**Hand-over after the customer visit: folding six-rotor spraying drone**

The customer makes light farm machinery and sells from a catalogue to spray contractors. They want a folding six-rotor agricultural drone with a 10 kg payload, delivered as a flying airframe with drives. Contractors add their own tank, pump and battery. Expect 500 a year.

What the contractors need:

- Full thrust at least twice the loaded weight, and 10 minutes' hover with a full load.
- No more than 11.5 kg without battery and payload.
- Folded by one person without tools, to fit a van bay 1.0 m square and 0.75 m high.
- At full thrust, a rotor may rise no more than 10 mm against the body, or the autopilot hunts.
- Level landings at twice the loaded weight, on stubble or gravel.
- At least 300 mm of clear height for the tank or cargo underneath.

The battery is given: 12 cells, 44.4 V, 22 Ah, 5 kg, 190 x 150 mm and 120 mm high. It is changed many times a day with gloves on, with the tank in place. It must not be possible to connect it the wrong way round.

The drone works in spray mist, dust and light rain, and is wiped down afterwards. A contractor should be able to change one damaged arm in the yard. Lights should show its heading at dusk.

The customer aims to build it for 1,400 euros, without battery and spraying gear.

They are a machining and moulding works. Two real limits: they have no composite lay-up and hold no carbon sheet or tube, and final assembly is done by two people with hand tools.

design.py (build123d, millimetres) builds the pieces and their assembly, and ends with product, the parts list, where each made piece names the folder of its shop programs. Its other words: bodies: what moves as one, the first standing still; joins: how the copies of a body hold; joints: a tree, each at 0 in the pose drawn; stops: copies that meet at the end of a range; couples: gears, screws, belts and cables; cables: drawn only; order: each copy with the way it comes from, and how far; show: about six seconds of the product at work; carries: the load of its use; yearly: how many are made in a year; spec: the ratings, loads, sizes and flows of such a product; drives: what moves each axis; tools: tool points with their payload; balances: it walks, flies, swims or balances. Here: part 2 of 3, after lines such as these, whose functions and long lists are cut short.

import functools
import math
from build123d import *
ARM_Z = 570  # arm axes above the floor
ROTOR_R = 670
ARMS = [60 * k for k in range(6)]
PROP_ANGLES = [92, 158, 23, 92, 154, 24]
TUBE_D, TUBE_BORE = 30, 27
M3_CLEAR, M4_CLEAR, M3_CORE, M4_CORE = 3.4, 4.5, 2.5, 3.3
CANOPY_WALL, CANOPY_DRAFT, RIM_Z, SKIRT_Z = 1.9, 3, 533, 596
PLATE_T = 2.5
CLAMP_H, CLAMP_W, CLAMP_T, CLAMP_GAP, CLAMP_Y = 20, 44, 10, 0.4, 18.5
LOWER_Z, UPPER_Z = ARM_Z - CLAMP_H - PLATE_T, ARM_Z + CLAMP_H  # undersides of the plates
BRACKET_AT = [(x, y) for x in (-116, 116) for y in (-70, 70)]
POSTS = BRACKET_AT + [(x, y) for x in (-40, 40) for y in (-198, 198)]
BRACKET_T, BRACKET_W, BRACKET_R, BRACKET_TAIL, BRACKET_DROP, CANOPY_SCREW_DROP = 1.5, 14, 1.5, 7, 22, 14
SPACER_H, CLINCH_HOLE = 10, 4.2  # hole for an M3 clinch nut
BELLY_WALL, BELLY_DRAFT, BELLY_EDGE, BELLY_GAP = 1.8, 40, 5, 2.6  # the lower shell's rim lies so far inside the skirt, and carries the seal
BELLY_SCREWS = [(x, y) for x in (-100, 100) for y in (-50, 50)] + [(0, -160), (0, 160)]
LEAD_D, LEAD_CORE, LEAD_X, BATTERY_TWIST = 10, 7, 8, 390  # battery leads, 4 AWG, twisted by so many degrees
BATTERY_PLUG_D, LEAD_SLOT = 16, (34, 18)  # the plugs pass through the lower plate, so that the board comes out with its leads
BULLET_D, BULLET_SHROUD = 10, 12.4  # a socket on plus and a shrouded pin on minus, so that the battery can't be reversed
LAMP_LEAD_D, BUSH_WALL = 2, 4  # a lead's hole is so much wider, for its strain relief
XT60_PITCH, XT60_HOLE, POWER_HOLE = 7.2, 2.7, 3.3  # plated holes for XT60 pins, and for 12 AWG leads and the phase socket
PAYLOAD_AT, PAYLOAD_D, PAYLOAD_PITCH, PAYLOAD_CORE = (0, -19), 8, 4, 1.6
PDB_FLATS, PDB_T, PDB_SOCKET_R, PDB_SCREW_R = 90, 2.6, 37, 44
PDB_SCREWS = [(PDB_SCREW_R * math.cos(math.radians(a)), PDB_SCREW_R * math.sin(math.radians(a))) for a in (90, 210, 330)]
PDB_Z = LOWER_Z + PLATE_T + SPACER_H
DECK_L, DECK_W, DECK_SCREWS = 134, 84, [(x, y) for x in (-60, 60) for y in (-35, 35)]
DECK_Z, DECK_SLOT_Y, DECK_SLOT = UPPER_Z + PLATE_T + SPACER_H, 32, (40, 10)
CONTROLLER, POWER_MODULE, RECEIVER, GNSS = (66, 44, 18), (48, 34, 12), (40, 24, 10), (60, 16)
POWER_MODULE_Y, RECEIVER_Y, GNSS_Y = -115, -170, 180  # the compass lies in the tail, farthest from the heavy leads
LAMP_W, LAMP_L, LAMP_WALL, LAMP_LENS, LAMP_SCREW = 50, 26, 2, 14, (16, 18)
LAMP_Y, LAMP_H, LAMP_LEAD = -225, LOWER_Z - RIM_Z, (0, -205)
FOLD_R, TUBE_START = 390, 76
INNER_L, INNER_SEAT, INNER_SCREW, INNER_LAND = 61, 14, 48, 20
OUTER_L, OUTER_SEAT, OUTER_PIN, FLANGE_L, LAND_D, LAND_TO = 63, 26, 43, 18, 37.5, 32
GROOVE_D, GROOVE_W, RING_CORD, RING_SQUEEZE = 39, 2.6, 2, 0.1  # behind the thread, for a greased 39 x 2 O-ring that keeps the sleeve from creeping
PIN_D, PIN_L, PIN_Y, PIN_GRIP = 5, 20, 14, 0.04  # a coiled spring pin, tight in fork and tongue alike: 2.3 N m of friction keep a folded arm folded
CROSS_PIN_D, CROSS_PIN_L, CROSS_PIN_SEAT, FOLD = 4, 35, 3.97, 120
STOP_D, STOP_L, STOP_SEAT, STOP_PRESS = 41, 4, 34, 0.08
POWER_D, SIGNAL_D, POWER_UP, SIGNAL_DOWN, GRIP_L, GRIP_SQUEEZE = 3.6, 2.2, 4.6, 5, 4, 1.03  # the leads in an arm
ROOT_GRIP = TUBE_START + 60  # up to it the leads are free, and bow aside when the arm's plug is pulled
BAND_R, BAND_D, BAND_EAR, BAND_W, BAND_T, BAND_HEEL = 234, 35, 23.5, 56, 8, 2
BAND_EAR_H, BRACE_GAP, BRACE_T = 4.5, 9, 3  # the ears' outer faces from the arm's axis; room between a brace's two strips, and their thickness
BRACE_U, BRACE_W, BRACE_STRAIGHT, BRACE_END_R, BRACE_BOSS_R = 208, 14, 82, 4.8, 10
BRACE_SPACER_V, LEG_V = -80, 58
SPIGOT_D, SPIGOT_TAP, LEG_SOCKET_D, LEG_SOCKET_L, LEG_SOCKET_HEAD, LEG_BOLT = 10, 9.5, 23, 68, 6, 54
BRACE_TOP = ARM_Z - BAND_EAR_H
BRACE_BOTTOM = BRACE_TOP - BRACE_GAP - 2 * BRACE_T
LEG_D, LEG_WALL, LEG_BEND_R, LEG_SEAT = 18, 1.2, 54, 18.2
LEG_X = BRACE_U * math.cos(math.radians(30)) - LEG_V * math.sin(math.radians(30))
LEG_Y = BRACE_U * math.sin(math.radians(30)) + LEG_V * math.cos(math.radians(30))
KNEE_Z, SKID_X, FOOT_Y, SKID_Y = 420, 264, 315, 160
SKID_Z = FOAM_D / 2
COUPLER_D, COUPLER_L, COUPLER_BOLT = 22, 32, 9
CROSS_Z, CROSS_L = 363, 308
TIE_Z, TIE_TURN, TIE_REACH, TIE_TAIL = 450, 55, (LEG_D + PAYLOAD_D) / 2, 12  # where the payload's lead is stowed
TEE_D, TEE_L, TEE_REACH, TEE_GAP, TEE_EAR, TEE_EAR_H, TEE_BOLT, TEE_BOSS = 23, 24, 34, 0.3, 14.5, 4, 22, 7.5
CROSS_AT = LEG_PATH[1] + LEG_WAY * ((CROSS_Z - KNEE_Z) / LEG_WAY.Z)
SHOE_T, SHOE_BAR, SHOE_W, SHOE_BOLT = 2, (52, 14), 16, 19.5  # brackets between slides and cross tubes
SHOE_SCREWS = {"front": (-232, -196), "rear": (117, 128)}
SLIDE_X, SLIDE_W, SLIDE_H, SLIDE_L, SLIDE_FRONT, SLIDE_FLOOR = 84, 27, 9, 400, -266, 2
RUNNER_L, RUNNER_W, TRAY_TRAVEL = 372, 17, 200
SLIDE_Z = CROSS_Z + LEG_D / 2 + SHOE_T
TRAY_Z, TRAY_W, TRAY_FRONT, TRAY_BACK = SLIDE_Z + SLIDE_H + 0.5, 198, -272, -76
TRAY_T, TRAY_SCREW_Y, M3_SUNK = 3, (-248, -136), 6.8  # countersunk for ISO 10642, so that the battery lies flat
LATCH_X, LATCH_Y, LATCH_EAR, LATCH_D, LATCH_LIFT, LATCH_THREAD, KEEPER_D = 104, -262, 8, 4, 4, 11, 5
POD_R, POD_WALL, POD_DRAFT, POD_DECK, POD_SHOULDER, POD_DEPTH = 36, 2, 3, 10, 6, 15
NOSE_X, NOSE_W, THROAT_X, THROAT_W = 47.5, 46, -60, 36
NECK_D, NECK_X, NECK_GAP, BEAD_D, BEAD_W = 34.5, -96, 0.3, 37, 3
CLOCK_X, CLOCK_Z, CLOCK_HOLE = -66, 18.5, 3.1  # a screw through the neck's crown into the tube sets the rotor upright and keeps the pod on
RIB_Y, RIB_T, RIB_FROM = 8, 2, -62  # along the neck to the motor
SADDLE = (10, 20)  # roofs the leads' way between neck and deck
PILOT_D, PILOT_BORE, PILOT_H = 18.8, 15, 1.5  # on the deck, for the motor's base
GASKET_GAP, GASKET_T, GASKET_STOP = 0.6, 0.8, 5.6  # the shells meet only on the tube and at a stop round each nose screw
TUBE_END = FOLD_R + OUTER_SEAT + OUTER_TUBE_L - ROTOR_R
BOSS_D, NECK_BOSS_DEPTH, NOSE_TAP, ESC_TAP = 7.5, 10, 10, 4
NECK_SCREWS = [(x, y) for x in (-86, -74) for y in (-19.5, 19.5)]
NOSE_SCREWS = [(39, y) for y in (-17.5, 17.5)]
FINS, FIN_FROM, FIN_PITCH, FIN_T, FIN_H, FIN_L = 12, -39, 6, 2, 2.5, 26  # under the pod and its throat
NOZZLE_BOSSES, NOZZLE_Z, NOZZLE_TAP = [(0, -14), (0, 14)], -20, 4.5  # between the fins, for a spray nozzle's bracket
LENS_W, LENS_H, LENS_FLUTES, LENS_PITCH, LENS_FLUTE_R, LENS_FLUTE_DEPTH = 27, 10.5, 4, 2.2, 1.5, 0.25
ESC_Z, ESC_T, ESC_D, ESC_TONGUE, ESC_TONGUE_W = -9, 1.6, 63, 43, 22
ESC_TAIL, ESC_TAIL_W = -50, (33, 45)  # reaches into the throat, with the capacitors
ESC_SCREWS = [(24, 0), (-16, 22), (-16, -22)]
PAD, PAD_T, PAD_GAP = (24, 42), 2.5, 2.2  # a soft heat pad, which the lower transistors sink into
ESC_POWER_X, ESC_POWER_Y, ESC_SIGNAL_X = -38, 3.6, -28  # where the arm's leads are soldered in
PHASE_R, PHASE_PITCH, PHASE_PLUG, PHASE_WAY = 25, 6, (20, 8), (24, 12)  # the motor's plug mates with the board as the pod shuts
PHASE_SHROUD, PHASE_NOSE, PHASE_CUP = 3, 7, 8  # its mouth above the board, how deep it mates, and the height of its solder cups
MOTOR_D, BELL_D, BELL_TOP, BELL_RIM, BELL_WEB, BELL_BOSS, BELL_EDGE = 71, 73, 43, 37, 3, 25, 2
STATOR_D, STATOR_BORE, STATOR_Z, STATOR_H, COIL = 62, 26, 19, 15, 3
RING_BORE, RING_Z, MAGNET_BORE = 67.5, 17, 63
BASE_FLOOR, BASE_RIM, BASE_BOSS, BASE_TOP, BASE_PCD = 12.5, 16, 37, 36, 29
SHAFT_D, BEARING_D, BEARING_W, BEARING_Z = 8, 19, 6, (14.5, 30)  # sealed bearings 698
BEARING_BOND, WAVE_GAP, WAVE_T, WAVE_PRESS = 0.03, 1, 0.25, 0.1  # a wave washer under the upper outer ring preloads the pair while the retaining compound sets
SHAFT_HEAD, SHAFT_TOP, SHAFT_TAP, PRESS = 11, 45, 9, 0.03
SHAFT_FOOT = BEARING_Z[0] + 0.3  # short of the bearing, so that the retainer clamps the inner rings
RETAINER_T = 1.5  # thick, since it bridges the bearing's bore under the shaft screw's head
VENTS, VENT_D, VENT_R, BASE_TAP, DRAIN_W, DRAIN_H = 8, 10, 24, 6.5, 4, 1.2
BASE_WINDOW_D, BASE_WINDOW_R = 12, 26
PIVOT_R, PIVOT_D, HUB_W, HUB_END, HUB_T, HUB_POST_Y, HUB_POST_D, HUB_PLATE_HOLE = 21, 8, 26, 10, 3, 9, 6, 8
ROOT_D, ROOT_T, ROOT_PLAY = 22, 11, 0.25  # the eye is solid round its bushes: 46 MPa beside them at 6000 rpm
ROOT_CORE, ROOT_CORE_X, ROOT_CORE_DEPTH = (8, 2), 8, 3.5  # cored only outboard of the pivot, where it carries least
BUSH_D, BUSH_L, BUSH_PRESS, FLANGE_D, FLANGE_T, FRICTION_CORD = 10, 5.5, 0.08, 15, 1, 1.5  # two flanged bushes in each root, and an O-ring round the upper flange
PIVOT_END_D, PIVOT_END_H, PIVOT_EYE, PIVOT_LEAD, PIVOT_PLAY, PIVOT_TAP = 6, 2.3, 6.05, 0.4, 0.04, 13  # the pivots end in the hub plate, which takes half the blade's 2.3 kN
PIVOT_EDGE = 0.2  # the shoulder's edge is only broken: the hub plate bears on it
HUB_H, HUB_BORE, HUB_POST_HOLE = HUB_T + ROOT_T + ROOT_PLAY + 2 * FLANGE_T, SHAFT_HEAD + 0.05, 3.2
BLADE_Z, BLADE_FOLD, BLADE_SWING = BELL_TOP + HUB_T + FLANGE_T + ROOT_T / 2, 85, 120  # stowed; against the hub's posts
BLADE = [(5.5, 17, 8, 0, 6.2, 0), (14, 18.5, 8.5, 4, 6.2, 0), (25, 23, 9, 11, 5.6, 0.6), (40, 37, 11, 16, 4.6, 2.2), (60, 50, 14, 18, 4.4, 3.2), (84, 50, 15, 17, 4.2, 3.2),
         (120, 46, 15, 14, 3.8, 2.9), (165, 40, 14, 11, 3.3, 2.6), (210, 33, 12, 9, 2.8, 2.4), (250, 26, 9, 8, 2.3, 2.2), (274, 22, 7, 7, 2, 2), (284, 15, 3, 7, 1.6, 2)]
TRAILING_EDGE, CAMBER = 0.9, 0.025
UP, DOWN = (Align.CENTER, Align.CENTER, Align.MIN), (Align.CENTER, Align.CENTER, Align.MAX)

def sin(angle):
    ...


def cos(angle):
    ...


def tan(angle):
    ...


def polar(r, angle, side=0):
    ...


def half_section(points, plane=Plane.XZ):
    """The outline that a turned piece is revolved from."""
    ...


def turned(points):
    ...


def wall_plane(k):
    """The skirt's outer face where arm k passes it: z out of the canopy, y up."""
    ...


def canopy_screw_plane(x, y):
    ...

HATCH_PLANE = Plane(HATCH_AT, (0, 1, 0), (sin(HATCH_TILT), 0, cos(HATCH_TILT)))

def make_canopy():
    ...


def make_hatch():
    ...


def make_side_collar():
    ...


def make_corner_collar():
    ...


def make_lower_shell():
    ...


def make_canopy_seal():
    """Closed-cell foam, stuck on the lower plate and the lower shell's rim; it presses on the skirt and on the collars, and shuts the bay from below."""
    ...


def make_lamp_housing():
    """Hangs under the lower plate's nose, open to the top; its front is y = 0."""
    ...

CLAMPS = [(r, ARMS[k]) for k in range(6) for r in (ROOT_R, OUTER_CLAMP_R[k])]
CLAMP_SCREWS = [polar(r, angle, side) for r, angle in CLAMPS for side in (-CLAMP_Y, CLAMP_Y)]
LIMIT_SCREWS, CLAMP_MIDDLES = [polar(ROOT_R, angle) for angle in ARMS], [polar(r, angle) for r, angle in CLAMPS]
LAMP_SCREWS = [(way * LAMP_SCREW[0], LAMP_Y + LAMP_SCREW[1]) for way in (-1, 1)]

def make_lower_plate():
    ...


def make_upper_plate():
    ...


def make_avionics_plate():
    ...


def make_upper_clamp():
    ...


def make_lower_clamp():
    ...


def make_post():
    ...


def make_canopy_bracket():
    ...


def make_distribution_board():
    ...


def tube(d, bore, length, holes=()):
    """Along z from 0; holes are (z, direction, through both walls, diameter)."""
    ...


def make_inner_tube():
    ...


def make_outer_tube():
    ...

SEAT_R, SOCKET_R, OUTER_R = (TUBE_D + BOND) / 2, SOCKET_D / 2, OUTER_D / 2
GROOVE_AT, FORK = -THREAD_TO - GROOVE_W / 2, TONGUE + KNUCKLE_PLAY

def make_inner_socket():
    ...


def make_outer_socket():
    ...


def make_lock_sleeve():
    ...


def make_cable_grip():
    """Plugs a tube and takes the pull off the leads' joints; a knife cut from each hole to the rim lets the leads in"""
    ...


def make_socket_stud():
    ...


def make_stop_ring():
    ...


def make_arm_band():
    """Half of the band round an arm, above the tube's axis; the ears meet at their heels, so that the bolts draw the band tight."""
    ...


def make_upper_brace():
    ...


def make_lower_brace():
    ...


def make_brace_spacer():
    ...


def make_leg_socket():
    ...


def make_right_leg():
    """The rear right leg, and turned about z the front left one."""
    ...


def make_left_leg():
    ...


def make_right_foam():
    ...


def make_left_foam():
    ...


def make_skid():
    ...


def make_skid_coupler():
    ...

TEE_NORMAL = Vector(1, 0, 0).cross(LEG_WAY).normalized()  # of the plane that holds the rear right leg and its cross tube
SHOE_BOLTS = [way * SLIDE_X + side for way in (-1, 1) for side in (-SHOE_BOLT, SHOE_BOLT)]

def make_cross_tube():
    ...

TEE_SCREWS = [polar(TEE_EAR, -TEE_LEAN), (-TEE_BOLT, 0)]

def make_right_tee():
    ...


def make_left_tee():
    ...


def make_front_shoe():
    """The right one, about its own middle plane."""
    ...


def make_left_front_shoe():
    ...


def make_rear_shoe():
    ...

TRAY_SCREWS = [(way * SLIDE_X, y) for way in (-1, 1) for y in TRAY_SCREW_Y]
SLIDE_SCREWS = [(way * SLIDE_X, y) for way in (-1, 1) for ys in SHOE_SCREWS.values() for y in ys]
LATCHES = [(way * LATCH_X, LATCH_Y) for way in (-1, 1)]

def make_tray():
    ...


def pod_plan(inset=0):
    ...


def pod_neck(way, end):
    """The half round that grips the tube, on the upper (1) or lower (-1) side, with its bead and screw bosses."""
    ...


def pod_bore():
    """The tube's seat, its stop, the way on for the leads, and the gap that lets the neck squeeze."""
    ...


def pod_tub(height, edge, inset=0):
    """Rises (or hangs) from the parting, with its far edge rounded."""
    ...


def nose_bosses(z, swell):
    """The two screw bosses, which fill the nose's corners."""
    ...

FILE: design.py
def pod_top_body():
    with BuildPart() as body:
        add(pod_tub(POD_SHOULDER, 1))
        Cone(POD_R - 0.5, POD_R - 1, POD_DECK, align=UP)
        add(pod_neck(1, -MOTOR_D / 2 - 0.5))
        with BuildSketch(), Locations((-POD_R, 0)):
            Rectangle(*SADDLE)
        extrude(amount=POD_DECK - 0.5, taper=POD_DRAFT)
        with BuildSketch(Plane.XY.offset(POD_DECK + 2)):
            with Locations((RIB_FROM, -RIB_Y), (RIB_FROM, RIB_Y)):
                SlotOverall(-POD_R - 1 - RIB_FROM, RIB_T + 0.7, align=(Align.MIN, Align.CENTER))
            with Locations((CLOCK_X, 0)):
                Circle(BOSS_D / 2)
        extrude(amount=CLOCK_Z - POD_DECK - 2, taper=POD_DRAFT)
        revolve(half_section([(PILOT_BORE / 2 - 0.2, POD_DECK), (PILOT_D / 2, POD_DECK), (PILOT_D / 2 - 0.05, POD_DECK + PILOT_H - 0.5), (PILOT_D / 2 - 0.55, POD_DECK + PILOT_H),
                              (PILOT_BORE / 2, POD_DECK + PILOT_H)]), Axis.Z)
    return body.part


def pod_top_room():
    with BuildPart() as room:
        add(pod_tub(POD_SHOULDER - POD_WALL, 0.8, POD_WALL))
        Cone(POD_R - POD_WALL - 0.3, POD_R - POD_WALL - 0.6, POD_DECK - POD_WALL - 0.5, align=UP)
        fillet(room.edges().group_by(Axis.Z)[-1], 0.6)
        with Locations((TUBE_END + 2, 0)):
            Box(20, 2 * NECK_D, NECK_D, align=(Align.MAX, Align.CENTER, Align.CENTER), mode=Mode.SUBTRACT)
        extrude(nose_bosses(POD_SHOULDER, 0.3), -POD_SHOULDER, taper=POD_DRAFT, mode=Mode.SUBTRACT)
        add(pod_bore())
        with BuildSketch(Plane.XY.offset(POD_SHOULDER)), Locations((0, PHASE_R)):
            SlotOverall(*PHASE_WAY)
        extrude(amount=POD_DECK - POD_SHOULDER)
        with BuildSketch():
            Rectangle(-3 * NECK_X, 3 * POD_R)
            with Locations(*NOSE_SCREWS):
                Circle(GASKET_STOP / 2, mode=Mode.SUBTRACT)
        extrude(amount=GASKET_GAP)
    return room.part


def make_pod_gasket():
    with BuildPart() as gasket:
        with BuildSketch():
            add(pod_plan())
            add(pod_plan(POD_WALL), mode=Mode.SUBTRACT)
            Rectangle(-NECK_X, TUBE_D - 0.2, align=(Align.MAX, Align.CENTER), mode=Mode.SUBTRACT)
        extrude(amount=GASKET_T)
    return gasket.part


MOTOR_SCREWS = [polar(BASE_PCD / 2, 45 + 90 * k) for k in range(4)]


def make_pod_top(drilled=True):
    with BuildPart() as shell:
        add(pod_top_body())
        add(pod_top_room(), mode=Mode.SUBTRACT)
        if drilled:
            with Locations(*NECK_SCREWS, *NOSE_SCREWS):
                Hole(M3_CLEAR / 2)
            with Locations(*MOTOR_SCREWS):
                Hole(M4_CLEAR / 2)
            with Locations((CLOCK_X, 0)):
                Hole(3 / 2)
    return shell.part


def pod_bottom_body():
    with BuildPart() as body:
        add(pod_tub(-POD_DEPTH, 4))
        add(pod_neck(-1, -POD_R))
        with BuildSketch(Plane.XY.offset(0.5 - POD_DEPTH)):
            for k in range(FINS):
                x = FIN_FROM + k * FIN_PITCH
                with Locations((x, 0)):
                    SlotOverall(2 * math.sqrt(max((POD_R - 6) ** 2 - x ** 2, (FIN_L / 2) ** 2)), FIN_T + 0.4, rotation=90)
        extrude(amount=-FIN_H - 0.5, taper=6)
        floor = body.faces().filter_by(Plane.XY).filter_by(lambda f: abs(f.center().Z + POD_DEPTH) < 0.01).sort_by(SortBy.AREA)[-1]
        fillet([edge for wire in floor.inner_wires() for edge in wire.edges()], 0.6)
        with BuildSketch(Plane.XY.offset(0.5 - POD_DEPTH)), Locations(*NOZZLE_BOSSES):
            Circle(BOSS_D / 2)
        extrude(amount=NOZZLE_Z + POD_DEPTH - 0.5, taper=POD_DRAFT)
    return body.part


def pod_bottom_room():
    floor = POD_WALL - POD_DEPTH
    with BuildPart() as room:
        add(pod_tub(floor, 2, POD_WALL))
        with BuildSketch():
            with Locations((NOSE_X, 0)):
                Rectangle(4 * POD_WALL, LENS_W)
        extrude(amount=-LENS_H, taper=POD_DRAFT)
        with BuildSketch(Plane.XY.offset(floor - 1)):
            with Locations((TUBE_END - 7, 0)):
                Rectangle(20, 2 * NECK_D)
        extrude(amount=1 - floor, taper=POD_DRAFT, mode=Mode.SUBTRACT)
        extrude(nose_bosses(floor - 1, 0.5), 1 - floor, taper=POD_DRAFT, mode=Mode.SUBTRACT)
        with BuildSketch(Plane.XY.offset(floor - 1)):
            with Locations(*ESC_SCREWS):
                Circle(3.2)
        extrude(amount=ESC_Z - floor + 1, taper=5, mode=Mode.SUBTRACT)
        with BuildSketch(Plane.XY.offset(floor - 1)):
            RectangleRounded(PAD[0] + 2, PAD[1] + 2, 3)
        extrude(amount=ESC_Z - PAD_GAP - floor + 1, taper=10, mode=Mode.SUBTRACT)
        add(pod_bore())
    return room.part


def make_pod_bottom(drilled=True):
    with BuildPart() as shell:
        add(pod_bottom_body())
        add(pod_bottom_room(), mode=Mode.SUBTRACT)
        if drilled:
            with Locations(*NECK_SCREWS):
                Hole(3 / 2)
            with Locations(*NOSE_SCREWS):
                Hole(3 / 2, NOSE_TAP)
                Hole(M3_CORE / 2, NOSE_TAP + 1.3)
            with Locations(*[(x, y, ESC_Z) for x, y in ESC_SCREWS]):
                Hole(2 / 2, ESC_TAP)
                Hole(1.6 / 2, ESC_TAP + 0.6)
            with Locations(*[(x, y, NOZZLE_Z) for x, y in NOZZLE_BOSSES]):
                Hole(3 / 2, NOZZLE_TAP)
                Hole(M3_CORE / 2, NOZZLE_TAP + 1.3)
    return shell.part


def make_lens():
    """Its face is z = 0.5, its top edge y = 0."""
    top, foot, high = LENS_W / 2 - 0.15, LENS_W / 2 - 0.15 - LENS_H * tan(POD_DRAFT), LENS_H - 0.1
    with BuildPart() as lens:
        for z, inset in ((-POD_WALL, 0), (0.5, 0.1)):
            with BuildSketch(Plane.XY.offset(z)):
                Polygon((inset - top, -0.15 - inset), (inset - foot, inset - high), (foot - inset, inset - high), (top - inset, -0.15 - inset), align=None)
        loft()
        with Locations((0, -LENS_H / 2, 0.5 + LENS_FLUTE_R - LENS_FLUTE_DEPTH)), GridLocations(0, LENS_PITCH, 1, LENS_FLUTES):
            Cylinder(LENS_FLUTE_R, LENS_W, rotation=(0, 90, 0), mode=Mode.SUBTRACT)
    return lens.part


def make_speed_controller():
    with BuildPart() as board:
        with BuildSketch() as outline:
            Circle(ESC_D / 2)
            Rectangle(ESC_TONGUE, ESC_TONGUE_W, align=(Align.MIN, Align.CENTER))
            tail = [(ESC_TAIL, ESC_TAIL_W[0] / 2), (-20, ESC_TAIL_W[1] / 2)]
            Polygon(*tail[::-1], *[(x, -y) for x, y in tail], align=None)
            fillet(outline.vertices().filter_by(lambda v: abs(v.Y) > 1), 1.5)
            with Locations(*ESC_SCREWS):
                Circle(2.2 / 2, mode=Mode.SUBTRACT)
            with Locations((ESC_POWER_X, -ESC_POWER_Y), (ESC_POWER_X, ESC_POWER_Y)):
                Circle(POWER_HOLE / 2, mode=Mode.SUBTRACT)
            with Locations((0, PHASE_R)), GridLocations(PHASE_PITCH, 0, 3, 1):
                Circle(POWER_HOLE / 2, mode=Mode.SUBTRACT)
        extrude(amount=ESC_T)
    return board.part


# ======== Motor, at its heights above the arm's axis, and propeller

DRAINS = [30 + 60 * k for k in range(6) if k != 1]  # from each window: rain out, air in
BASE_HOLES, BASE_SLOT = [polar(BASE_WINDOW_R, angle) for angle in DRAINS], [size + 0.2 for size in PHASE_PLUG]
BEARING_R, WEB_R, HUB_R, WEB_TOP = (BEARING_D + BEARING_BOND) / 2, BEARING_D / 2 - 1.2, STATOR_BORE / 2 - 0.02, BEARING_Z[1] - WAVE_GAP
BASE_OUTSIDE = [(HUB_R - 0.5, BASE_TOP), (HUB_R, BASE_TOP - 0.5), (HUB_R, STATOR_Z), (BASE_BOSS / 2, STATOR_Z), (BASE_BOSS / 2, BASE_RIM), (MOTOR_D / 2, BASE_RIM), (MOTOR_D / 2, POD_DECK + 0.4), (MOTOR_D / 2 - 0.4, POD_DECK)]
BASE_INSIDE = [(BEARING_R + 0.3, BASE_TOP), (BEARING_R, BASE_TOP - 0.3), (BEARING_R, WEB_TOP), (WEB_R, WEB_TOP), (WEB_R, BEARING_Z[0] + BEARING_W),
               (BEARING_R, BEARING_Z[0] + BEARING_W), (BEARING_R, POD_DECK + 0.4), (BEARING_R + 0.4, POD_DECK)]


def make_motor_base():
    with BuildPart() as base:
        revolve(half_section(BASE_OUTSIDE + BASE_INSIDE[::-1]), Axis.Z)
        with BuildSketch(Plane.XY.offset(BASE_FLOOR)):
            Circle(RING_BORE / 2)
            Circle(BASE_BOSS / 2, mode=Mode.SUBTRACT)
        extrude(amount=BASE_RIM - BASE_FLOOR, mode=Mode.SUBTRACT)
        with Locations(*BASE_HOLES):
            Hole(BASE_WINDOW_D / 2)
        with BuildSketch(), Locations((0, PHASE_R)):  # the stator's plug goes in here, and clocks it
            SlotOverall(*BASE_SLOT)
        extrude(amount=BASE_RIM, mode=Mode.SUBTRACT)
        with Locations(*[Rot(0, 0, angle) * Pos(BASE_WINDOW_R, 0, POD_DECK) for angle in DRAINS]):
            Box(MOTOR_D / 2, DRAIN_W, DRAIN_H, align=(Align.MIN, Align.CENTER, Align.MIN), mode=Mode.SUBTRACT)
        with Locations(*[(x, y, POD_DECK) for x, y in MOTOR_SCREWS]):
            Hole(4 / 2, BASE_TAP)
            Hole(M4_CORE / 2, BASE_TAP + 1.3)
    return base.part


SPIGOT_R, BELL_FOOT, BELL_UNDER = RING_BORE / 2 - 0.02, BELL_RIM - 2.5, BELL_TOP - BELL_WEB
BELL_OUTSIDE = [(SPIGOT_R - 0.4, BELL_FOOT), (SPIGOT_R, BELL_FOOT + 0.4), (SPIGOT_R, BELL_RIM), (BELL_D / 2, BELL_RIM), (BELL_D / 2, BELL_TOP - BELL_EDGE), (BELL_D / 2 - BELL_EDGE, BELL_TOP)]
BELL_STEPS = [(SHAFT_D / 2, BASE_TOP), (SHAFT_HEAD / 2, BASE_TOP + 1), (BELL_BOSS / 2, BELL_UNDER)]  # the underside, outward from each radius
BELL_HOLLOW = SPIGOT_R - 2
VENT_HOLES = [polar(VENT_R, (k + 0.5) * 360 / VENTS) for k in range(VENTS)]
PIVOTS, HUB_POSTS = [(-PIVOT_R, 0), (PIVOT_R, 0)], [(0, -HUB_POST_Y), (0, HUB_POST_Y)]


def make_bell():
    with BuildPart() as bell:
        revolve(half_section([*BELL_OUTSIDE, (SHAFT_D / 2, BELL_TOP), (SHAFT_D / 2, BELL_FOOT)]), Axis.Z)
        for r, z in BELL_STEPS:
            with BuildSketch(Plane.XY.offset(z)):
                Circle(BELL_HOLLOW)
                Circle(r, mode=Mode.SUBTRACT)
            extrude(amount=BELL_FOOT - z, mode=Mode.SUBTRACT)
        with Locations(*VENT_HOLES):
            Hole(VENT_D / 2)
        with Locations(*HUB_POSTS):
            Hole(3 / 2)
    return bell.part


def make_bearing_spacer():
    return tube(SHAFT_HEAD, SHAFT_D + 0.2, BEARING_Z[1] - BEARING_Z[0] - BEARING_W)


JOURNAL_R, PRESS_R = SHAFT_D / 2 - 0.005, (SHAFT_D + PRESS) / 2
SHAFT_OUTSIDE = [(JOURNAL_R - 0.3, SHAFT_FOOT), (JOURNAL_R, SHAFT_FOOT + 0.3), (JOURNAL_R, BASE_TOP), (PRESS_R, BASE_TOP + 0.5), (PRESS_R, BELL_TOP),
                 (SHAFT_HEAD / 2, BELL_TOP), (SHAFT_HEAD / 2, SHAFT_TOP - 0.4), (SHAFT_HEAD / 2 - 0.4, SHAFT_TOP)]


def make_shaft():
    with BuildPart() as shaft:
        revolve(half_section([(0, SHAFT_FOOT), *SHAFT_OUTSIDE, (0, SHAFT_TOP)]), Axis.Z)
        with Locations((0, 0, SHAFT_FOOT)):
            Hole(4 / 2, SHAFT_TAP)
            Hole(M4_CORE / 2, SHAFT_TAP + 3)
    return shaft.part


def hub_outline():
    with BuildSketch() as outline:
        with BuildLine():
            lean = math.degrees(math.asin((HUB_W / 2 - HUB_END) / PIVOT_R))
            waist, end = polar(HUB_W / 2, 90 - lean), Vector(PIVOT_R, 0) + polar(HUB_END, 90 - lean)
            ThreePointArc((-waist[0], waist[1]), (0, HUB_W / 2), waist)
            Line(waist, end)
            Line((-waist[0], waist[1]), (-end.X, end.Y))
            mirror(about=Plane.XZ)
            for way in (-1, 1):
                ThreePointArc((way * end.X, end.Y), (way * (PIVOT_R + HUB_END), 0), (way * end.X, -end.Y))
        make_face()
    return outline.sketch


def make_hub():
    r, end, top = (PIVOT_D - PIVOT_PLAY) / 2, PIVOT_END_D / 2, HUB_H + PIVOT_END_H
    pivot = turned([(0, 0), (r, 0), (r, HUB_H - PIVOT_EDGE), (r - PIVOT_EDGE, HUB_H), (end, HUB_H), (end, top - PIVOT_LEAD), (end - PIVOT_LEAD, top), (0, top)])
    with BuildPart() as hub:
        extrude(hub_outline(), HUB_T)
        with Locations(*PIVOTS):
            add(pivot)
        with Locations(*[(x, y, top) for x, y in PIVOTS]):
            Hole(4 / 2, PIVOT_TAP)
            Hole(M4_CORE / 2, PIVOT_TAP + 1.5)
        with Locations(*HUB_POSTS):
            Cylinder(HUB_POST_D / 2, HUB_H, align=UP)
            Hole(HUB_POST_HOLE / 2)
        Hole(HUB_BORE / 2, HUB_T)
    return hub.part


def make_hub_plate():
    with BuildPart() as plate:
        extrude(hub_outline(), PLATE_T)
        with Locations(*PIVOTS):
            Hole(PIVOT_EYE / 2)
        with Locations(*HUB_POSTS):
            Hole(M3_CLEAR / 2)
        Hole(HUB_PLATE_HOLE / 2)
    return plate.part


def aerofoil_point(row, s, side, spin):
    """On the section of that row, s of the chord behind the leading edge, on the upper (1) or lower (-1) face."""
    x, chord, lead, pitch, thick, rise = row
    half = thick / 2 * 2.6 * math.sqrt(s) * (1 - s) * (1 - 0.15 * TRAILING_EDGE) + TRAILING_EDGE / 2 * s ** 0.5
    y, z = lead - chord * s, side * half + CAMBER * (chord - BLADE[0][1]) * 4 * s * (1 - s)
    return Vector(x, spin * (y * cos(pitch) - z * sin(pitch)), rise + y * sin(pitch) + z * cos(pitch))


def aerofoil(row, spin):
    points = [aerofoil_point(row, (1 - cos(15 * abs(k))) / 2, math.copysign(1, k), spin) for k in range(-12, 13) if abs(k) not in (9, 11)]
    with BuildLine() as outline:
        Spline(*points)
        Line(points[-1], points[0])
    return Face(outline.wire())


def blade(spin):
    with BuildPart() as piece:
        loft([aerofoil(row, spin) for row in BLADE])
        revolve(half_section([(0, -ROOT_T / 2), (ROOT_D / 2 - 0.4, -ROOT_T / 2), (ROOT_D / 2, -1), (ROOT_D / 2, 1), (ROOT_D / 2 - 0.4, ROOT_T / 2), (0, ROOT_T / 2)]), Axis.Z)
        Hole((BUSH_D - BUSH_PRESS) / 2)
        with BuildSketch(*[Plane((0, 0, side * ROOT_T / 2), (1, 0, 0), (0, 0, side)) for side in (-1, 1)]):
            with Locations((ROOT_CORE_X, 0)):
                SlotOverall(*ROOT_CORE, rotation=90)
        extrude(amount=-ROOT_CORE_DEPTH, taper=2, mode=Mode.SUBTRACT)
    return piece.part


def make_anticlockwise_blade():
    return blade(1)


def make_clockwise_blade():
    return blade(-1)


def make_magnet_ring():
    with BuildPart() as ring:
        with BuildSketch(Plane.XY.offset(RING_Z)):
            Circle(MOTOR_D / 2)
            Circle(RING_BORE / 2, mode=Mode.SUBTRACT)
        extrude(amount=BELL_RIM - RING_Z)
        with BuildSketch(Plane.XY.offset(STATOR_Z)):
            with PolarLocations(MAGNET_BORE / 2, 28):
                Rectangle(3, 5.8, align=(Align.MIN, Align.CENTER))
        extrude(amount=STATOR_H)
    return ring.part


# ======== Bought parts

@functools.cache
def screw(d, length, head="button"):
    """ISO 7380 button head, ISO 4762 cap or ISO 10642 countersunk; the shank points to -z."""
    r = d / 2
    shank = [(0, -length), (r - 0.12 * d, -length), (r, 0.12 * d - length)]
    crown = {"button": [(r, 0), (0.95 * d, 0), (0.95 * d, 0.08 * d), (0.8 * d, 0.3 * d), (0.42 * d, 0.55 * d), (0, 0.55 * d)],
             "cap": [(r, 0), (0.75 * d + 0.5, 0), (0.75 * d + 0.5, 0.9 * d), (0.67 * d + 0.5, d), (0, d)],
             "sunk": [(r, -0.62 * d), (1.12 * d, 0), (0, 0)]}[head]
    with BuildPart() as part:
        revolve(half_section(shank + crown), Axis.Z)
        with BuildSketch(Plane.XY.offset(crown[-1][1])):
            RegularPolygon(0.33 * d, 6, major_radius=False)
        extrude(amount=-0.35 * d, mode=Mode.SUBTRACT)
    return part.part


def tapping_screw(d, length):
    return turned([(0, -length), (0.1 * d, -length), (d / 2, 0.8 * d - length), (d / 2, 0), (0.95 * d, 0), (0.95 * d, 0.48 * d), (0.62 * d, 0.83 * d), (0, 0.83 * d)])


def hexagon(flats, height, bore, collar=0):
    """A nut or spacer on z = 0; a locknut has a collar."""
    with BuildPart() as part:
        with BuildSketch():
            RegularPolygon(flats / 2, 6, major_radius=False)
        extrude(amount=height)
        if collar:
            Cylinder(flats / 2 - 0.2, height + collar, align=UP)
        Hole(bore / 2)
    return part.part


def dowel(d, length):
    return turned([(0, 0), (d / 2 - 0.4, 0), (d / 2, 0.4), (d / 2, length - 0.4), (d / 2 - 0.4, length), (0, length)])


def spring_pin(d, length):
    """A coiled pin as it sits, with its swaged ends."""
    return turned([(d / 4, 0), (d / 2 - 0.3, 0), (d / 2, 0.8), (d / 2, length - 0.8), (d / 2 - 0.3, length), (d / 4, length)])


def make_wave_washer():
    """Three waves, about the middle of its gap."""
    rise = (WAVE_GAP - WAVE_T) / 2 + WAVE_PRESS
    rims = [Edge.make_spline([(*polar(r, angle), rise * cos(3 * angle) - WAVE_T / 2) for angle in range(0, 360, 15)], periodic=True) for r in (WEB_R - 0.4, BEARING_D / 2 - 0.15)]
    with BuildPart() as washer:
        extrude(Face.make_surface_from_curves(*rims), WAVE_T, dir=(0, 0, 1))
    return washer.part


def make_blade_bush():
    """z = 0 is the face under its flange."""
    bore, foot = PIVOT_D / 2, FLANGE_T - BUSH_L
    return turned([(bore, foot), (BUSH_D / 2 - 0.3, foot), (BUSH_D / 2, foot + 0.6), (BUSH_D / 2, 0), (FLANGE_D / 2, 0), (FLANGE_D / 2, FLANGE_T), (bore + 0.4, FLANGE_T), (bore, FLANGE_T - 0.4)])


def o_ring(bore, cord):
    with BuildPart() as ring:
        Torus((bore + cord) / 2, cord / 2)
    return ring.part


def module(size, radius=3):
    """The case of a bought unit, standing on z = 0."""
    with BuildPart() as case:
        with BuildSketch():
            RectangleRounded(size[0], size[1], radius)
        extrude(amount=size[2])
        if size[2] > 4:
            chamfer(case.edges().group_by(Axis.Z)[-1], 0.8)
    return case.part


def make_stator():
    core, shoe = STATOR_BORE / 2 + 6, STATOR_D / 2 - 1.2
    with BuildPart() as stator:
        with BuildSketch(Plane.XY.offset(STATOR_Z)):
            Circle(STATOR_D / 2)
            Circle(STATOR_BORE / 2, mode=Mode.SUBTRACT)
            with PolarLocations(core + 2, 24, 7.5):
                Rectangle(STATOR_D / 4, 1.2, align=(Align.MIN, Align.CENTER), mode=Mode.SUBTRACT)
        extrude(amount=STATOR_H)
        with BuildSketch(Plane.XY.offset(STATOR_Z - COIL)):
            with PolarLocations(core + 1, 24):
                Rectangle(shoe - core - 1.5, 4, align=(Align.MIN, Align.CENTER))
        extrude(amount=STATOR_H + 2 * COIL)
    return stator.part


def make_slide_channel():
    """The fixed member of a 27 mm ball slide, with its lanced stops."""
    back = SLIDE_FRONT + RUNNER_L
    with BuildPart() as channel:
        with Locations((0, SLIDE_FRONT)):
            Box(SLIDE_W, SLIDE_L, SLIDE_H, align=(Align.CENTER, Align.MIN, Align.MIN))
        with Locations((0, 0, SLIDE_FLOOR)):
            Box(SLIDE_W - 3, 3 * SLIDE_L, SLIDE_H - SLIDE_FLOOR - 1.5, align=UP, mode=Mode.SUBTRACT)
            Box(RUNNER_W + 0.4, 3 * SLIDE_L, SLIDE_H, align=UP, mode=Mode.SUBTRACT)
        with Locations((0, back + 1, 0), (0, back - TRAY_TRAVEL - 3, 0)):
            Box(6, 2, SLIDE_FLOOR + 3, align=UP)
        with Locations(*[(0, y) for ys in SHOE_SCREWS.values() for y in ys]):
            Hole(M3_CLEAR / 2, SLIDE_FLOOR + 1)
    return channel.part


def make_slide_runner():
    low = SLIDE_FLOOR + 0.1
    with BuildPart() as runner:
        with Locations((0, SLIDE_FRONT, low)):
            Box(SLIDE_W - 3.2, RUNNER_L, SLIDE_H - SLIDE_FLOOR - 1.7, align=(Align.CENTER, Align.MIN, Align.MIN))
            Box(RUNNER_W, RUNNER_L, TRAY_Z - SLIDE_Z - low, align=(Align.CENTER, Align.MIN, Align.MIN))
        with Locations((0, SLIDE_FRONT + RUNNER_L - 2, 0)):
            Box(RUNNER_W - 3, SLIDE_L, SLIDE_H - 2.5, align=(Align.CENTER, Align.MAX, Align.MIN), mode=Mode.SUBTRACT)
        with Locations(*[(0, y) for y in TRAY_SCREW_Y]):
            Hole(3 / 2)
        with Locations((0, 0), (0, 80), *[(0, y) for y in SHOE_SCREWS["front"]]):
            Hole(6.5 / 2)
    return runner.part


def make_plunger_body():
    """M6 index plunger; z = 0 is the face under its hexagon."""
    with BuildPart() as body:
        add(hexagon(8, 4, LATCH_D + 0.1))
        add(turned([(LATCH_D / 2 + 0.05, 0), (3, 0), (3, -LATCH_THREAD), (LATCH_D / 2 + 0.05, -LATCH_THREAD)]))
    return body.part


def make_plunger_pin():
    tip = -LATCH_THREAD - LATCH_LIFT
    with BuildPart() as pin:
        add(turned([(0, tip), (LATCH_D / 2 - 0.6, tip), (LATCH_D / 2, tip + 0.6), (LATCH_D / 2, 4), (3, 4), (3, 9), (0, 9)]))
        with Locations((0, 0, 23.2)):  # a loop 30 wide inside, for a gloved finger
            Torus(16.2, 1.2, rotation=(90, 0, 0))
    return pin.part


XT60 = (15.5, 8.1)  # width and height of the connector


def xt60_nose(inset=0):
    with BuildPart() as nose:
        with Locations((0, 0, XT60[1] / 2)):
            Box(15.3, XT60[0] - 1.8 - inset, XT60[1] - 1.8 - inset, align=(Align.MIN, Align.CENTER, Align.CENTER))
        chamfer(nose.edges().filter_by(Axis.X).group_by(Axis.Y)[-1], 2)
    return nose.part


def make_arm_socket():
    """AMASS XT60PW-F, lying on the board; x = 0 is its row of pins."""
    with BuildPart() as socket:
        with Locations((-1.8, 0)):
            Box(9.4, *XT60, align=(Align.MIN, Align.CENTER, Align.MIN))
        add(xt60_nose())
    return socket.part


def make_arm_plug():
    """XT60 male with its sheath, where it sits on the socket."""
    with BuildPart() as plug:
        with Locations((8.2, 0)):
            Box(20, *XT60, align=(Align.MIN, Align.CENTER, Align.MIN))
        add(xt60_nose(PRESS), mode=Mode.SUBTRACT)
    return plug.part


def oval_stack(size, layers, holes=(), hole_d=0):
    """A moulding round a slot of that size; layers are (from, to, how much it swells), holes are places along x."""
    with BuildPart() as stack:
        for low, high, swell in layers:
            with BuildSketch(Plane.XY.offset(low)):
                SlotOverall(size[0] + 2 * swell, size[1] + 2 * swell)
            extrude(amount=high - low)
        for x in holes:
            with Locations((x, 0)):
                Hole(hole_d / 2)
    return stack.part


ESC_TOP = ESC_Z + ESC_T
PHASE_MOUTH, PHASES = ESC_TOP + PHASE_SHROUD, (-PHASE_PITCH, 0, PHASE_PITCH)


def phase_nose(inset=0):
    """Round at one end and square at the other, which keys the plug."""
    length, width = (size - 2 - inset for size in PHASE_PLUG)
    with BuildPart() as nose:
        with BuildSketch(Plane.XY.offset(PHASE_MOUTH)):
            SlotOverall(length, width)
            RectangleRounded(length / 2 - 0.5, width, 1, align=(Align.MIN, Align.CENTER))
        extrude(amount=PHASE_NOSE - 1)
        with BuildSketch(Plane.XY.offset(PHASE_MOUTH + PHASE_NOSE - 1)):
            SlotOverall(length, width)
        extrude(amount=1, taper=30)
    return nose.part


def make_phase_socket():
    """Stands on the board, at the pod's heights."""
    with BuildPart() as socket:
        add(oval_stack(PHASE_PLUG, [(ESC_TOP, PHASE_MOUTH, 0)]))
        add(phase_nose())
    return socket.part


def make_phase_plug():
    """Its contacts are soldered to the stator's leads on the bench and snapped in; the flange is bonded on the motor's floor."""
    with BuildPart() as plug:
        add(oval_stack(PHASE_PLUG, [(PHASE_MOUTH, BASE_FLOOR, 0), (BASE_FLOOR, BASE_FLOOR + 1, 1)]))
        add(phase_nose(PRESS), mode=Mode.SUBTRACT)
        with Locations(*[(x, 0, PHASE_CUP) for x in PHASES]):
            Cylinder(POWER_D / 2 + 0.2, BASE_FLOOR, align=UP, mode=Mode.SUBTRACT)
    return plug.part


def make_grommet():
    """Seals the motor's plug in the pod's deck."""
    ceiling = POD_DECK - POD_WALL - 0.5
    with BuildPart() as grommet:
        add(oval_stack(PHASE_WAY, [(ceiling - 1, ceiling, 0.7), (ceiling, POD_DECK, 0.15)]))
        add(oval_stack(PHASE_PLUG, [(0, BASE_FLOOR, -0.15)]), mode=Mode.SUBTRACT)
    return grommet.part


def make_battery_lead_bush():
    """Its two halves close round both leads and snap up into the lower plate's slot."""
    return oval_stack(LEAD_SLOT, [(-4, 0, 0.95), (0, PLATE_T + 0.05, -0.05), (PLATE_T + 0.05, PLATE_T + 1, 0.4), (PLATE_T + 1, PLATE_T + 3.5, -0.3)], (-LEAD_X, LEAD_X), LEAD_D - 0.1)


def strain_relief(lead):
    """Snaps up into the lower plate, whose underside is z = 0, and pinches its lead."""
    bore, r = lead / 2 - 0.05, (lead + BUSH_WALL) / 2 - 0.05
    return turned([(bore, -4), (r + 1, -4), (r + 1, 0), (r, 0), (r, PLATE_T + 0.05), (r + 0.45, PLATE_T + 0.05), (r - 0.5, PLATE_T + 3.5), (bore, PLATE_T + 3.5)])


def make_payload_plug():
    """XT30 socket in heat-shrink; its lead leaves at z = 0."""
    with BuildPart() as plug:
        add(module((10.2, 5.2, 16), 1.5))
        with Locations((-2.5, 0, 16), (2.5, 0, 16)):
            Hole(1, 6)
    return plug.part


def make_cable_tie():
    """Round a leg and the payload's lead, which lies toward x."""
    with BuildPart() as tie:
        for strap, mode in ((1, Mode.ADD), (0, Mode.SUBTRACT)):
            big, small = LEG_D / 2 + strap, PAYLOAD_D / 2 + strap
            touch = math.degrees(math.acos((big - small) / TIE_REACH))
            side = [polar(big, touch), Vector(TIE_REACH, 0) + polar(small, touch)]
            with BuildSketch():
                Circle(big)
                Polygon(*side[::-1], *[Vector(x, -y) for x, y, *_ in side], align=None)
                with Locations((TIE_REACH, 0)):
                    Circle(small)
            extrude(amount=3.6, mode=mode)
    return tie.part


def make_battery_plug(male):
    """10 mm bullet pin or socket in its sheath; its lead leaves at z = 0."""
    r, bullet, shroud = BATTERY_PLUG_D / 2, BULLET_D / 2, BULLET_SHROUD / 2
    contact = [(shroud, 38), (shroud, 24), (bullet, 24), (bullet, 36), (bullet - 1, 37), (0, 37)] if male else [(bullet, 38), (bullet, 24), (0, 24)]
    return turned([(0, 0), (r - 1.5, 0), (r, 8), (r, 27), (r - 1, 28), (r - 1, 38), *contact])


# ======== Where the copies stand

FLIP, ALONG = Rot(180, 0, 0), Rot(0, 90, 0)
ARM = [Pos(0, 0, ARM_Z) * Rot(0, 0, angle) for angle in ARMS]
JOINT = [arm * Pos(FOLD_R, 0, 0) * ALONG for arm in ARM]
POD = [arm * Pos(ROTOR_R, 0, 0) for arm in ARM]
PROP = [pod * Rot(0, 0, prop - angle) for pod, prop, angle in zip(POD, PROP_ANGLES, ARMS)]
ROOTS = [[prop * Rot(0, 0, turn) * Pos(PIVOT_R, 0, BLADE_Z) for turn in (0, 180)] for prop in PROP]
CLAMP = [Pos(0, 0, ARM_Z) * Rot(0, 0, angle) * Pos(r, 0, 0) for r, angle in CLAMPS]
BAND = [arm * Pos(BAND_R, 0, 0) for arm in ARM]
ACROSS, BAND_ACROSS = (Plane((-t / 2, 0, 0), (0, 1, 0), (1, 0, 0)).location for t in (CLAMP_T, BAND_T))  # of a half over its tube
CORNERS = [(1, 1), (-1, -1), (-1, 1), (1, -1)]  # the right-handed legs come first
BRACE = [(Rot(0, 0, math.degrees(math.atan2(y * sin(30), x * cos(30)))) * Pos(BRACE_U, 0, 0), x * y) for x, y in CORNERS]
BRACED_EARS = [(0, 1), (1, -1), (3, 1), (4, -1), (3, -1), (2, 1), (0, -1), (5, 1)]  # arm, side
FREE_EARS = [(1, 1), (2, -1), (4, 1), (5, -1)]
TURNS = [Rot(0, 0, 0), Rot(0, 0, 180)]
TEE = [Plane((x * CROSS_AT.X, y * CROSS_AT.Y, CROSS_Z), (x, 0, 0), (0, x * TEE_NORMAL.Y, x * y * TEE_NORMAL.Z)).location for x, y in CORNERS]
LENS = Plane((NOSE_X, 0, 0), (0, 1, 0), (cos(POD_DRAFT), 0, -sin(POD_DRAFT))).location
TIE = Pos(-LEG_X, -LEG_Y, TIE_Z) * Rot(0, 0, TIE_TURN)
PLUG_WAY = Vector(-0.55, -0.83, -0.1).normalized()
PLUG_AT = [Vector(-163, -100, 470), Vector(-164, -100, 450)]


def collar_place(k):
    wall, way = wall_plane(k), Vector(*polar(1, ARMS[k]))
    return Plane(wall.origin, way * way.dot(wall.z_dir) - wall.z_dir, way).location

def leg_side(x, y):
    """At the leg's socket, z along its cross bolt."""
    return Pos(x * LEG_X, y * LEG_Y, BRACE_BOTTOM - LEG_BOLT) * Rot(-90 * y, 0, 0)


TOP_Z, DECK_TOP = UPPER_Z + PLATE_T, DECK_Z + PLATE_T
SOCKETS = [Pos(0, 0, PDB_Z + PDB_T) * Rot(0, 0, angle) * Pos(PDB_SOCKET_R, 0, 0) for angle in ARMS]
BRACKETS = [Pos(x, y, TOP_Z) * Rot(0, 0, 0 if x > 0 else 180) for x, y in BRACKET_AT]
CANOPY_SCREWS = [canopy_screw_plane(x, y).location for x, y in BRACKET_AT]
EARS = [BAND[k] * Pos(0, side * BAND_EAR, 0) for k, side in BRACED_EARS + FREE_EARS]
BRACE_SPACERS = [at * Pos(0, hand * BRACE_SPACER_V, 0) for at, hand in BRACE]
COUPLER_BOLTS = [Pos(x * SKID_X, y * SKID_Y + along, SKID_Z) * Rot(0, 90 * x, 0) for x, y in CORNERS for along in (-COUPLER_BOLT, COUPLER_BOLT)]
TEE_BOLTS = [[tee * Pos(at) * (FLIP if x * y < 0 else Pos()) for tee, (x, y) in zip(TEE, CORNERS)] for at in TEE_SCREWS]
SHOE_SEATS = [Pos(x, y * CROSS_AT.Y, CROSS_Z) for y in (-1, 1) for x in SHOE_BOLTS]
SOCKET_SCREWS = [joint * Pos(0, 0, -INNER_SCREW) * Rot(-90 * side, 0, 0) * Pos(0, 0, SOCKET_R) for joint in JOINT for side in (-1, 1)]


def downward(points, z):
    return [Pos(x, y, z) for x, y in points]


def upward(points, z):
    return [Pos(x, y, z) * FLIP for x, y in points]


def bolted(places, half):
    """Where the heads and the nuts of bolts lie that pass through so much on each side of these places."""
    return [at * Pos(0, 0, half) for at in places], [at * FLIP * Pos(0, 0, half) for at in places]


LEG_BOLTS, SKID_BOLTS = bolted([leg_side(x, y) for x, y in CORNERS], LEG_SOCKET_D / 2), bolted(COUPLER_BOLTS, COUPLER_D / 2)
TEE_EAR_BOLTS, TEE_CROSS_BOLTS = bolted(TEE_BOLTS[0], TEE_EAR_H), bolted(TEE_BOLTS[1], TEE_D / 2 + 0.5)
SHOE_THROUGH = bolted([seat * Pos(0, 0, SHOE_T / 2) for seat in SHOE_SEATS], (LEG_D + SHOE_T) / 2)
BRACE_BOLTS = bolted([ear * Pos(0, 0, (BAND_EAR_H + BRACE_BOTTOM - ARM_Z) / 2) for ear in EARS[:8]], (BAND_EAR_H + ARM_Z - BRACE_BOTTOM) / 2)
BAND_BOLTS, STRIP_BOLTS = bolted(EARS[8:], BAND_EAR_H), bolted([at * Pos(0, 0, (BRACE_TOP + BRACE_BOTTOM) / 2) for at in BRACE_SPACERS], BRACE_GAP / 2 + BRACE_T)

if __name__ == "__main__":
    side_collar, corner_collar, upper_clamp, lower_clamp, post, bracket = make_side_collar(), make_corner_collar(), make_upper_clamp(), make_lower_clamp(), make_post(), make_canopy_bracket()
    inner_tube, outer_tube, inner_socket, outer_socket, sleeve, stop_ring = make_inner_tube(), make_outer_tube(), make_inner_socket(), make_outer_socket(), make_lock_sleeve(), make_stop_ring()
    band, upper_brace, lower_brace, brace_spacer, leg_socket = make_arm_band(), make_upper_brace(), make_lower_brace(), make_brace_spacer(), make_leg_socket()
    right_leg, left_leg, right_foam, left_foam, skid, coupler = make_right_leg(), make_left_leg(), make_right_foam(), make_left_foam(), make_skid(), make_skid_coupler()
    cross_tube, right_tee, left_tee, rear_shoe = make_cross_tube(), make_right_tee(), make_left_tee(), make_rear_shoe()
    channel, runner, plunger, plunger_pin, plunger_nut = make_slide_channel(), make_slide_runner(), make_plunger_body(), make_plunger_pin(), hexagon(10, 3.2, 6)
    pod_top, pod_bottom, lens, controller, heat_pad = make_pod_top(), make_pod_bottom(), make_lens(), make_speed_controller(), module((*PAD, PAD_T), 2)
    base, stator, magnets, bell, shaft, hub, hub_plate = make_motor_base(), make_stator(), make_magnet_ring(), make_bell(), make_shaft(), make_hub(), make_hub_plate()
    blades = {1: make_anticlockwise_blade(), -1: make_clockwise_blade()}
    outer_race, inner_race, bearing_spacer = tube(BEARING_D, 11.7, BEARING_W), tube(11.5, SHAFT_D, BEARING_W), make_bearing_spacer()
    retainer, wave_washer, blade_bush, sleeve_seal = tube(11, 4.3, RETAINER_T), make_wave_washer(), make_blade_bush(), o_ring(GROOVE_D, RING_CORD)
    hinge_pin, cross_pin, locknut, spacer = spring_pin(PIN_D + PIN_GRIP, PIN_L), dowel(CROSS_PIN_D, CROSS_PIN_L), hexagon(5.5, 2.4, 3, 1.6), hexagon(5.5, SPACER_H, 3)
    clinch_nut = turned([(1.5, -0.9), (2.1, -0.9), (2.1, 0), (3.15, 0), (3.15, 1.5), (1.5, 1.5)])
    arm_socket, arm_plug, lamp_screw = make_arm_socket(), make_arm_plug(), tapping_screw(2.9, 9.5)
    cable_grip, grommet, gasket, stud, friction_ring = make_cable_grip(), make_grommet(), make_pod_gasket(), make_socket_stud(), o_ring(FLANGE_D, FRICTION_CORD)
    phase_plug, phase_socket = make_phase_plug(), make_phase_socket()

    assembly = Compound(children=[
        Pos(0, 0, LOWER_Z) * make_lower_plate(),  # Lower plate-1
        Pos(0, 0, UPPER_Z) * make_upper_plate(),  # Upper plate-1
        Pos(0, 0, 0) * make_canopy(),  # Canopy-1
        HATCH_PLANE.location * make_hatch(),  # Hatch-1
        Pos(0, 0, LOWER_Z) * make_lower_shell(),  # Lower shell-1
        Pos(0, 0, LOWER_Z + PLATE_T) * make_canopy_seal(),  # Canopy seal-1
        *[at * screw(3, 6) for at in CANOPY_SCREWS],  # Canopy screw
        *[at * bracket for at in BRACKETS],  # Canopy bracket
        *[at * Pos(0, 0, -CANOPY_WALL - BRACKET_T) * FLIP * clinch_nut for at in CANOPY_SCREWS],  # Clinch nut
        Pos(0, LAMP_Y, LOWER_Z) * make_lamp_housing(),  # Lamp housing-1
        Pos(0, LAMP_Y + 5.2, LOWER_Z - LAMP_H + LAMP_WALL) * module((LAMP_LENS, 10, LAMP_H - LAMP_WALL), 1),  # Status lamp-1
        *[at * lamp_screw for at in downward(LAMP_SCREWS, LOWER_Z + PLATE_T)],  # Lamp screw
        *[at * post for at in downward(POSTS, LOWER_Z + PLATE_T)],  # Post
        *[at * screw(3, 8) for at in upward(POSTS + CLAMP_SCREWS, LOWER_Z)],  # Lower plate screw
        *[at * screw(3, 10) for at in downward(BRACKET_AT, TOP_Z + BRACKET_T)],  # Bracket screw
        *[at * screw(3, 8) for at in downward(POSTS[4:], TOP_Z)],  # Upper plate screw
        *[at * FLIP * ACROSS * lower_clamp for at in CLAMP],  # Lower clamp
        *[at * ACROSS * upper_clamp for at in CLAMP],  # Upper clamp
        *[at * screw(3, 6) for at in downward(CLAMP_MIDDLES, TOP_Z)],  # Upper clamp screw
        *[at * screw(3, 30, "cap") for at in downward(CLAMP_SCREWS, TOP_Z)],  # Clamp screw
        *[at * screw(3, 10) for at in upward(LIMIT_SCREWS, LOWER_Z)],  # Limit screw
        *[at * spacer for at in downward(PDB_SCREWS, LOWER_Z + PLATE_T) + downward(DECK_SCREWS, TOP_Z) + downward(BELLY_SCREWS, LOWER_Z - SPACER_H)],  # Spacer
        *[at * screw(3, 6) for at in upward(PDB_SCREWS, LOWER_Z) + upward(DECK_SCREWS, UPPER_Z) + downward(BELLY_SCREWS, LOWER_Z + PLATE_T)],  # Spacer screw
        *[at * screw(3, 6) for at in upward(BELLY_SCREWS, LOWER_Z - SPACER_H - BELLY_WALL)],  # Shell screw
        Pos(0, 0, PDB_Z) * make_distribution_board(),  # Distribution board-1
        *[at * screw(3, 6) for at in downward(PDB_SCREWS, PDB_Z + PDB_T)],  # Board screw
        *[at * arm_socket for at in SOCKETS],  # Arm socket
        *[at * arm_plug for at in SOCKETS],  # Arm plug
        *[Plane(at, z_dir=PLUG_WAY).location * make_battery_plug(male=True) for at in PLUG_AT[:1]],  # Minus plug
        *[Plane(at, z_dir=PLUG_WAY).location * make_battery_plug(male=False) for at in PLUG_AT[1:]],  # Plus plug
        TIE * Pos(TIE_REACH, 0, TIE_TAIL) * Rot(0, 0, 90) * make_payload_plug(),  # Payload plug-1
        TIE * make_cable_tie(),  # Cable tie-1
        Pos(0, 0, LOWER_Z) * make_battery_lead_bush(),  # Battery lead bush-1
        Pos(*PAYLOAD_AT, LOWER_Z) * strain_relief(PAYLOAD_D),  # Payload lead bush-1
        Pos(*LAMP_LEAD, LOWER_Z) * strain_relief(LAMP_LEAD_D),  # Lamp lead bush-1
        Pos(0, 0, DECK_Z) * make_avionics_plate(),  # Avionics plate-1
        *[at * screw(3, 6) for at in downward(DECK_SCREWS, DECK_TOP)],  # Avionics screw
        Pos(0, 0, DECK_TOP) * module(CONTROLLER),  # Flight controller-1
        Pos(0, POWER_MODULE_Y, TOP_Z) * module(POWER_MODULE),  # Power module-1
        Pos(0, RECEIVER_Y, TOP_Z) * module(RECEIVER),  # Radio receiver-1
        Pos(0, GNSS_Y, TOP_Z) * turned([(0, 0), (GNSS[0] / 2, 0), (GNSS[0] / 2, GNSS[1] - 5), (GNSS[0] / 2 - 5, GNSS[1]), (0, GNSS[1])]),  # Satellite receiver-1
        *[collar_place(k) * side_collar for k in (0, 3)],  # Side collar
        *[collar_place(k) * corner_collar for k in (1, 2, 4, 5)],  # Corner collar
        *[arm * Pos(TUBE_START, 0, 0) * ALONG * inner_tube for arm in ARM],  # Inner tube
        *[joint * inner_socket for joint in JOINT],  # Inner socket
        *[joint * Pos(0, SOCKET_R, -INNER_SCREW) * Rot(90, 0, 0) * stud for joint in JOINT],  # Socket stud
        *[at * screw(3, 6) for at in SOCKET_SCREWS],  # Socket screw
        *[joint * Pos(-PIN_L / 2, PIN_Y, 0) * ALONG * hinge_pin for joint in JOINT],  # Hinge pin
        *[joint * outer_socket for joint in JOINT],  # Outer socket
        *[joint * Pos(0, 0, GROOVE_AT) * sleeve_seal for joint in JOINT],  # Sleeve ring
        *[joint * sleeve for joint in JOINT],  # Lock sleeve
        *[joint * Pos(0, 0, OUTER_L - STOP_L) * stop_ring for joint in JOINT],  # Stop ring
        *[joint * Pos(0, 0, OUTER_SEAT) * outer_tube for joint in JOINT],  # Outer tube
        *[joint * Pos(0, CROSS_PIN_L / 2, OUTER_PIN) * Rot(90, 0, 0) * cross_pin for joint in JOINT],  # Cross pin
        *[arm * Pos(ROOT_GRIP, 0, 0) * FLIP * ALONG * cable_grip for arm in ARM],  # Root cable grip
        *[pod * Pos(TUBE_END, 0, 0) * Rot(0, 0, 180) * ALONG * cable_grip for pod in POD],  # Pod cable grip
        *[at * side * BAND_ACROSS * band for side in (Pos(), FLIP) for at in BAND],  # Arm band
        *[at * Pos(0, 0, BRACE_TOP - BRACE_T / 2) * Rot(90 - 90 * hand, 0, 0) * upper_brace for at, hand in BRACE],  # Upper brace
        *[at * Pos(0, 0, BRACE_BOTTOM + BRACE_T / 2) * Rot(90 - 90 * hand, 0, 0) * lower_brace for at, hand in BRACE],  # Lower brace
        *[Pos(at.position.X, at.position.Y, BRACE_BOTTOM + BRACE_T) * brace_spacer for at in BRACE_SPACERS + EARS[:8]],  # Brace spacer
        *[at * screw(3, 20) for at in STRIP_BOLTS[0]],  # Strip bolt
        *[at * screw(3, 30) for at in BRACE_BOLTS[0]],  # Brace bolt
        *[at * screw(3, 14) for at in BAND_BOLTS[0]],  # Band bolt
        *[at * locknut for at in STRIP_BOLTS[1] + BRACE_BOLTS[1] + BAND_BOLTS[1]],  # Brace nut
        *[Pos(x * LEG_X, y * LEG_Y, BRACE_BOTTOM) * leg_socket for x, y in CORNERS],  # Leg socket
        *[Pos(x * LEG_X, y * LEG_Y, BRACE_TOP) * screw(4, 10) for x, y in CORNERS],  # Leg screw
        *[turn * right_leg for turn in TURNS],  # Right leg
        *[turn * left_leg for turn in TURNS],  # Left leg
        *[turn * right_foam for turn in TURNS],  # Right foot
        *[turn * left_foam for turn in TURNS],  # Left foot
        *[Pos(x * SKID_X, -SKID_Y, SKID_Z) * Rot(-90, 0, 0) * skid for x in (1, -1)],  # Skid
        *[Pos(x * SKID_X, y * SKID_Y, SKID_Z) * Rot(-90, 0, 0) * coupler for x, y in CORNERS],  # Skid coupler
        *[turn * Plane((-CROSS_L / 2, CROSS_AT.Y, CROSS_Z), (0, 1, 0), (1, 0, 0)).location * cross_tube for turn in TURNS],  # Cross tube
        *[tee * right_tee for tee in TEE],  # Right tee
        *[tee * Rot(0, 180, 0) * left_tee for tee in TEE],  # Left tee
        *[at * screw(3, 30) for at in SKID_BOLTS[0] + LEG_BOLTS[0] + TEE_CROSS_BOLTS[0]],  # Tube bolt
        *[at * locknut for at in SKID_BOLTS[1] + LEG_BOLTS[1] + TEE_CROSS_BOLTS[1]],  # Tube nut
        *[at * screw(3, 14) for at in TEE_EAR_BOLTS[0]],  # Tee bolt
        *[at * locknut for at in TEE_EAR_BOLTS[1]],  # Tee nut
        Pos(SLIDE_X, 0, SLIDE_Z - SHOE_T / 2) * make_front_shoe(),  # Front shoe-1
        Pos(-SLIDE_X, 0, SLIDE_Z - SHOE_T / 2) * make_left_front_shoe(),  # Left front shoe-1
        *[Pos(x * SLIDE_X, 0, SLIDE_Z - SHOE_T / 2) * rear_shoe for x in (-1, 1)],  # Rear shoe
        *[at * screw(3, 25) for at in SHOE_THROUGH[0]],  # Shoe bolt
        *[at * locknut for at in SHOE_THROUGH[1]],  # Shoe nut
        *[Pos(x * SLIDE_X, 0, SLIDE_Z) * channel for x in (-1, 1)],  # Slide channel
        *[Pos(x * SLIDE_X, 0, SLIDE_Z) * runner for x in (-1, 1)],  # Slide runner
        *[at * screw(3, 10) for at in downward(SLIDE_SCREWS, SLIDE_Z + SLIDE_FLOOR)],  # Slide screw
        *[at * locknut for at in upward(SLIDE_SCREWS, SLIDE_Z - SHOE_T)],  # Slide nut
        Pos(0, 0, TRAY_Z) * make_tray(),  # Tray-1
        *[at * screw(3, 6, "sunk") for at in downward(TRAY_SCREWS, TRAY_Z + TRAY_T)],  # Tray screw
        *[at * plunger for at in downward(LATCHES, TRAY_Z + TRAY_T)],  # Plunger
        *[at * plunger_pin for at in downward(LATCHES, TRAY_Z + TRAY_T)],  # Plunger pin
        *[at * Rot(0, 0, 30) * plunger_nut for at in upward(LATCHES, TRAY_Z)],  # Plunger nut
        *[pod * pod_top for pod in POD],  # Pod top
        *[pod * pod_bottom for pod in POD],  # Pod bottom
        *[pod * Pos(0, 0, (GASKET_GAP - GASKET_T) / 2) * gasket for pod in POD],  # Pod gasket
        *[pod * at * screw(3, 14) for pod in POD for at in downward(NECK_SCREWS + NOSE_SCREWS, POD_SHOULDER)],  # Pod screw
        *[pod * Pos(CLOCK_X, 0, CLOCK_Z) * screw(3, 6) for pod in POD],  # Pod limit screw
        *[pod * LENS * lens for pod in POD],  # Lens
        *[pod * Pos(0, 0, ESC_Z - (PAD_T + PAD_GAP) / 2) * heat_pad for pod in POD],  # Heat pad
        *[pod * Pos(0, 0, ESC_Z) * controller for pod in POD],  # Speed controller
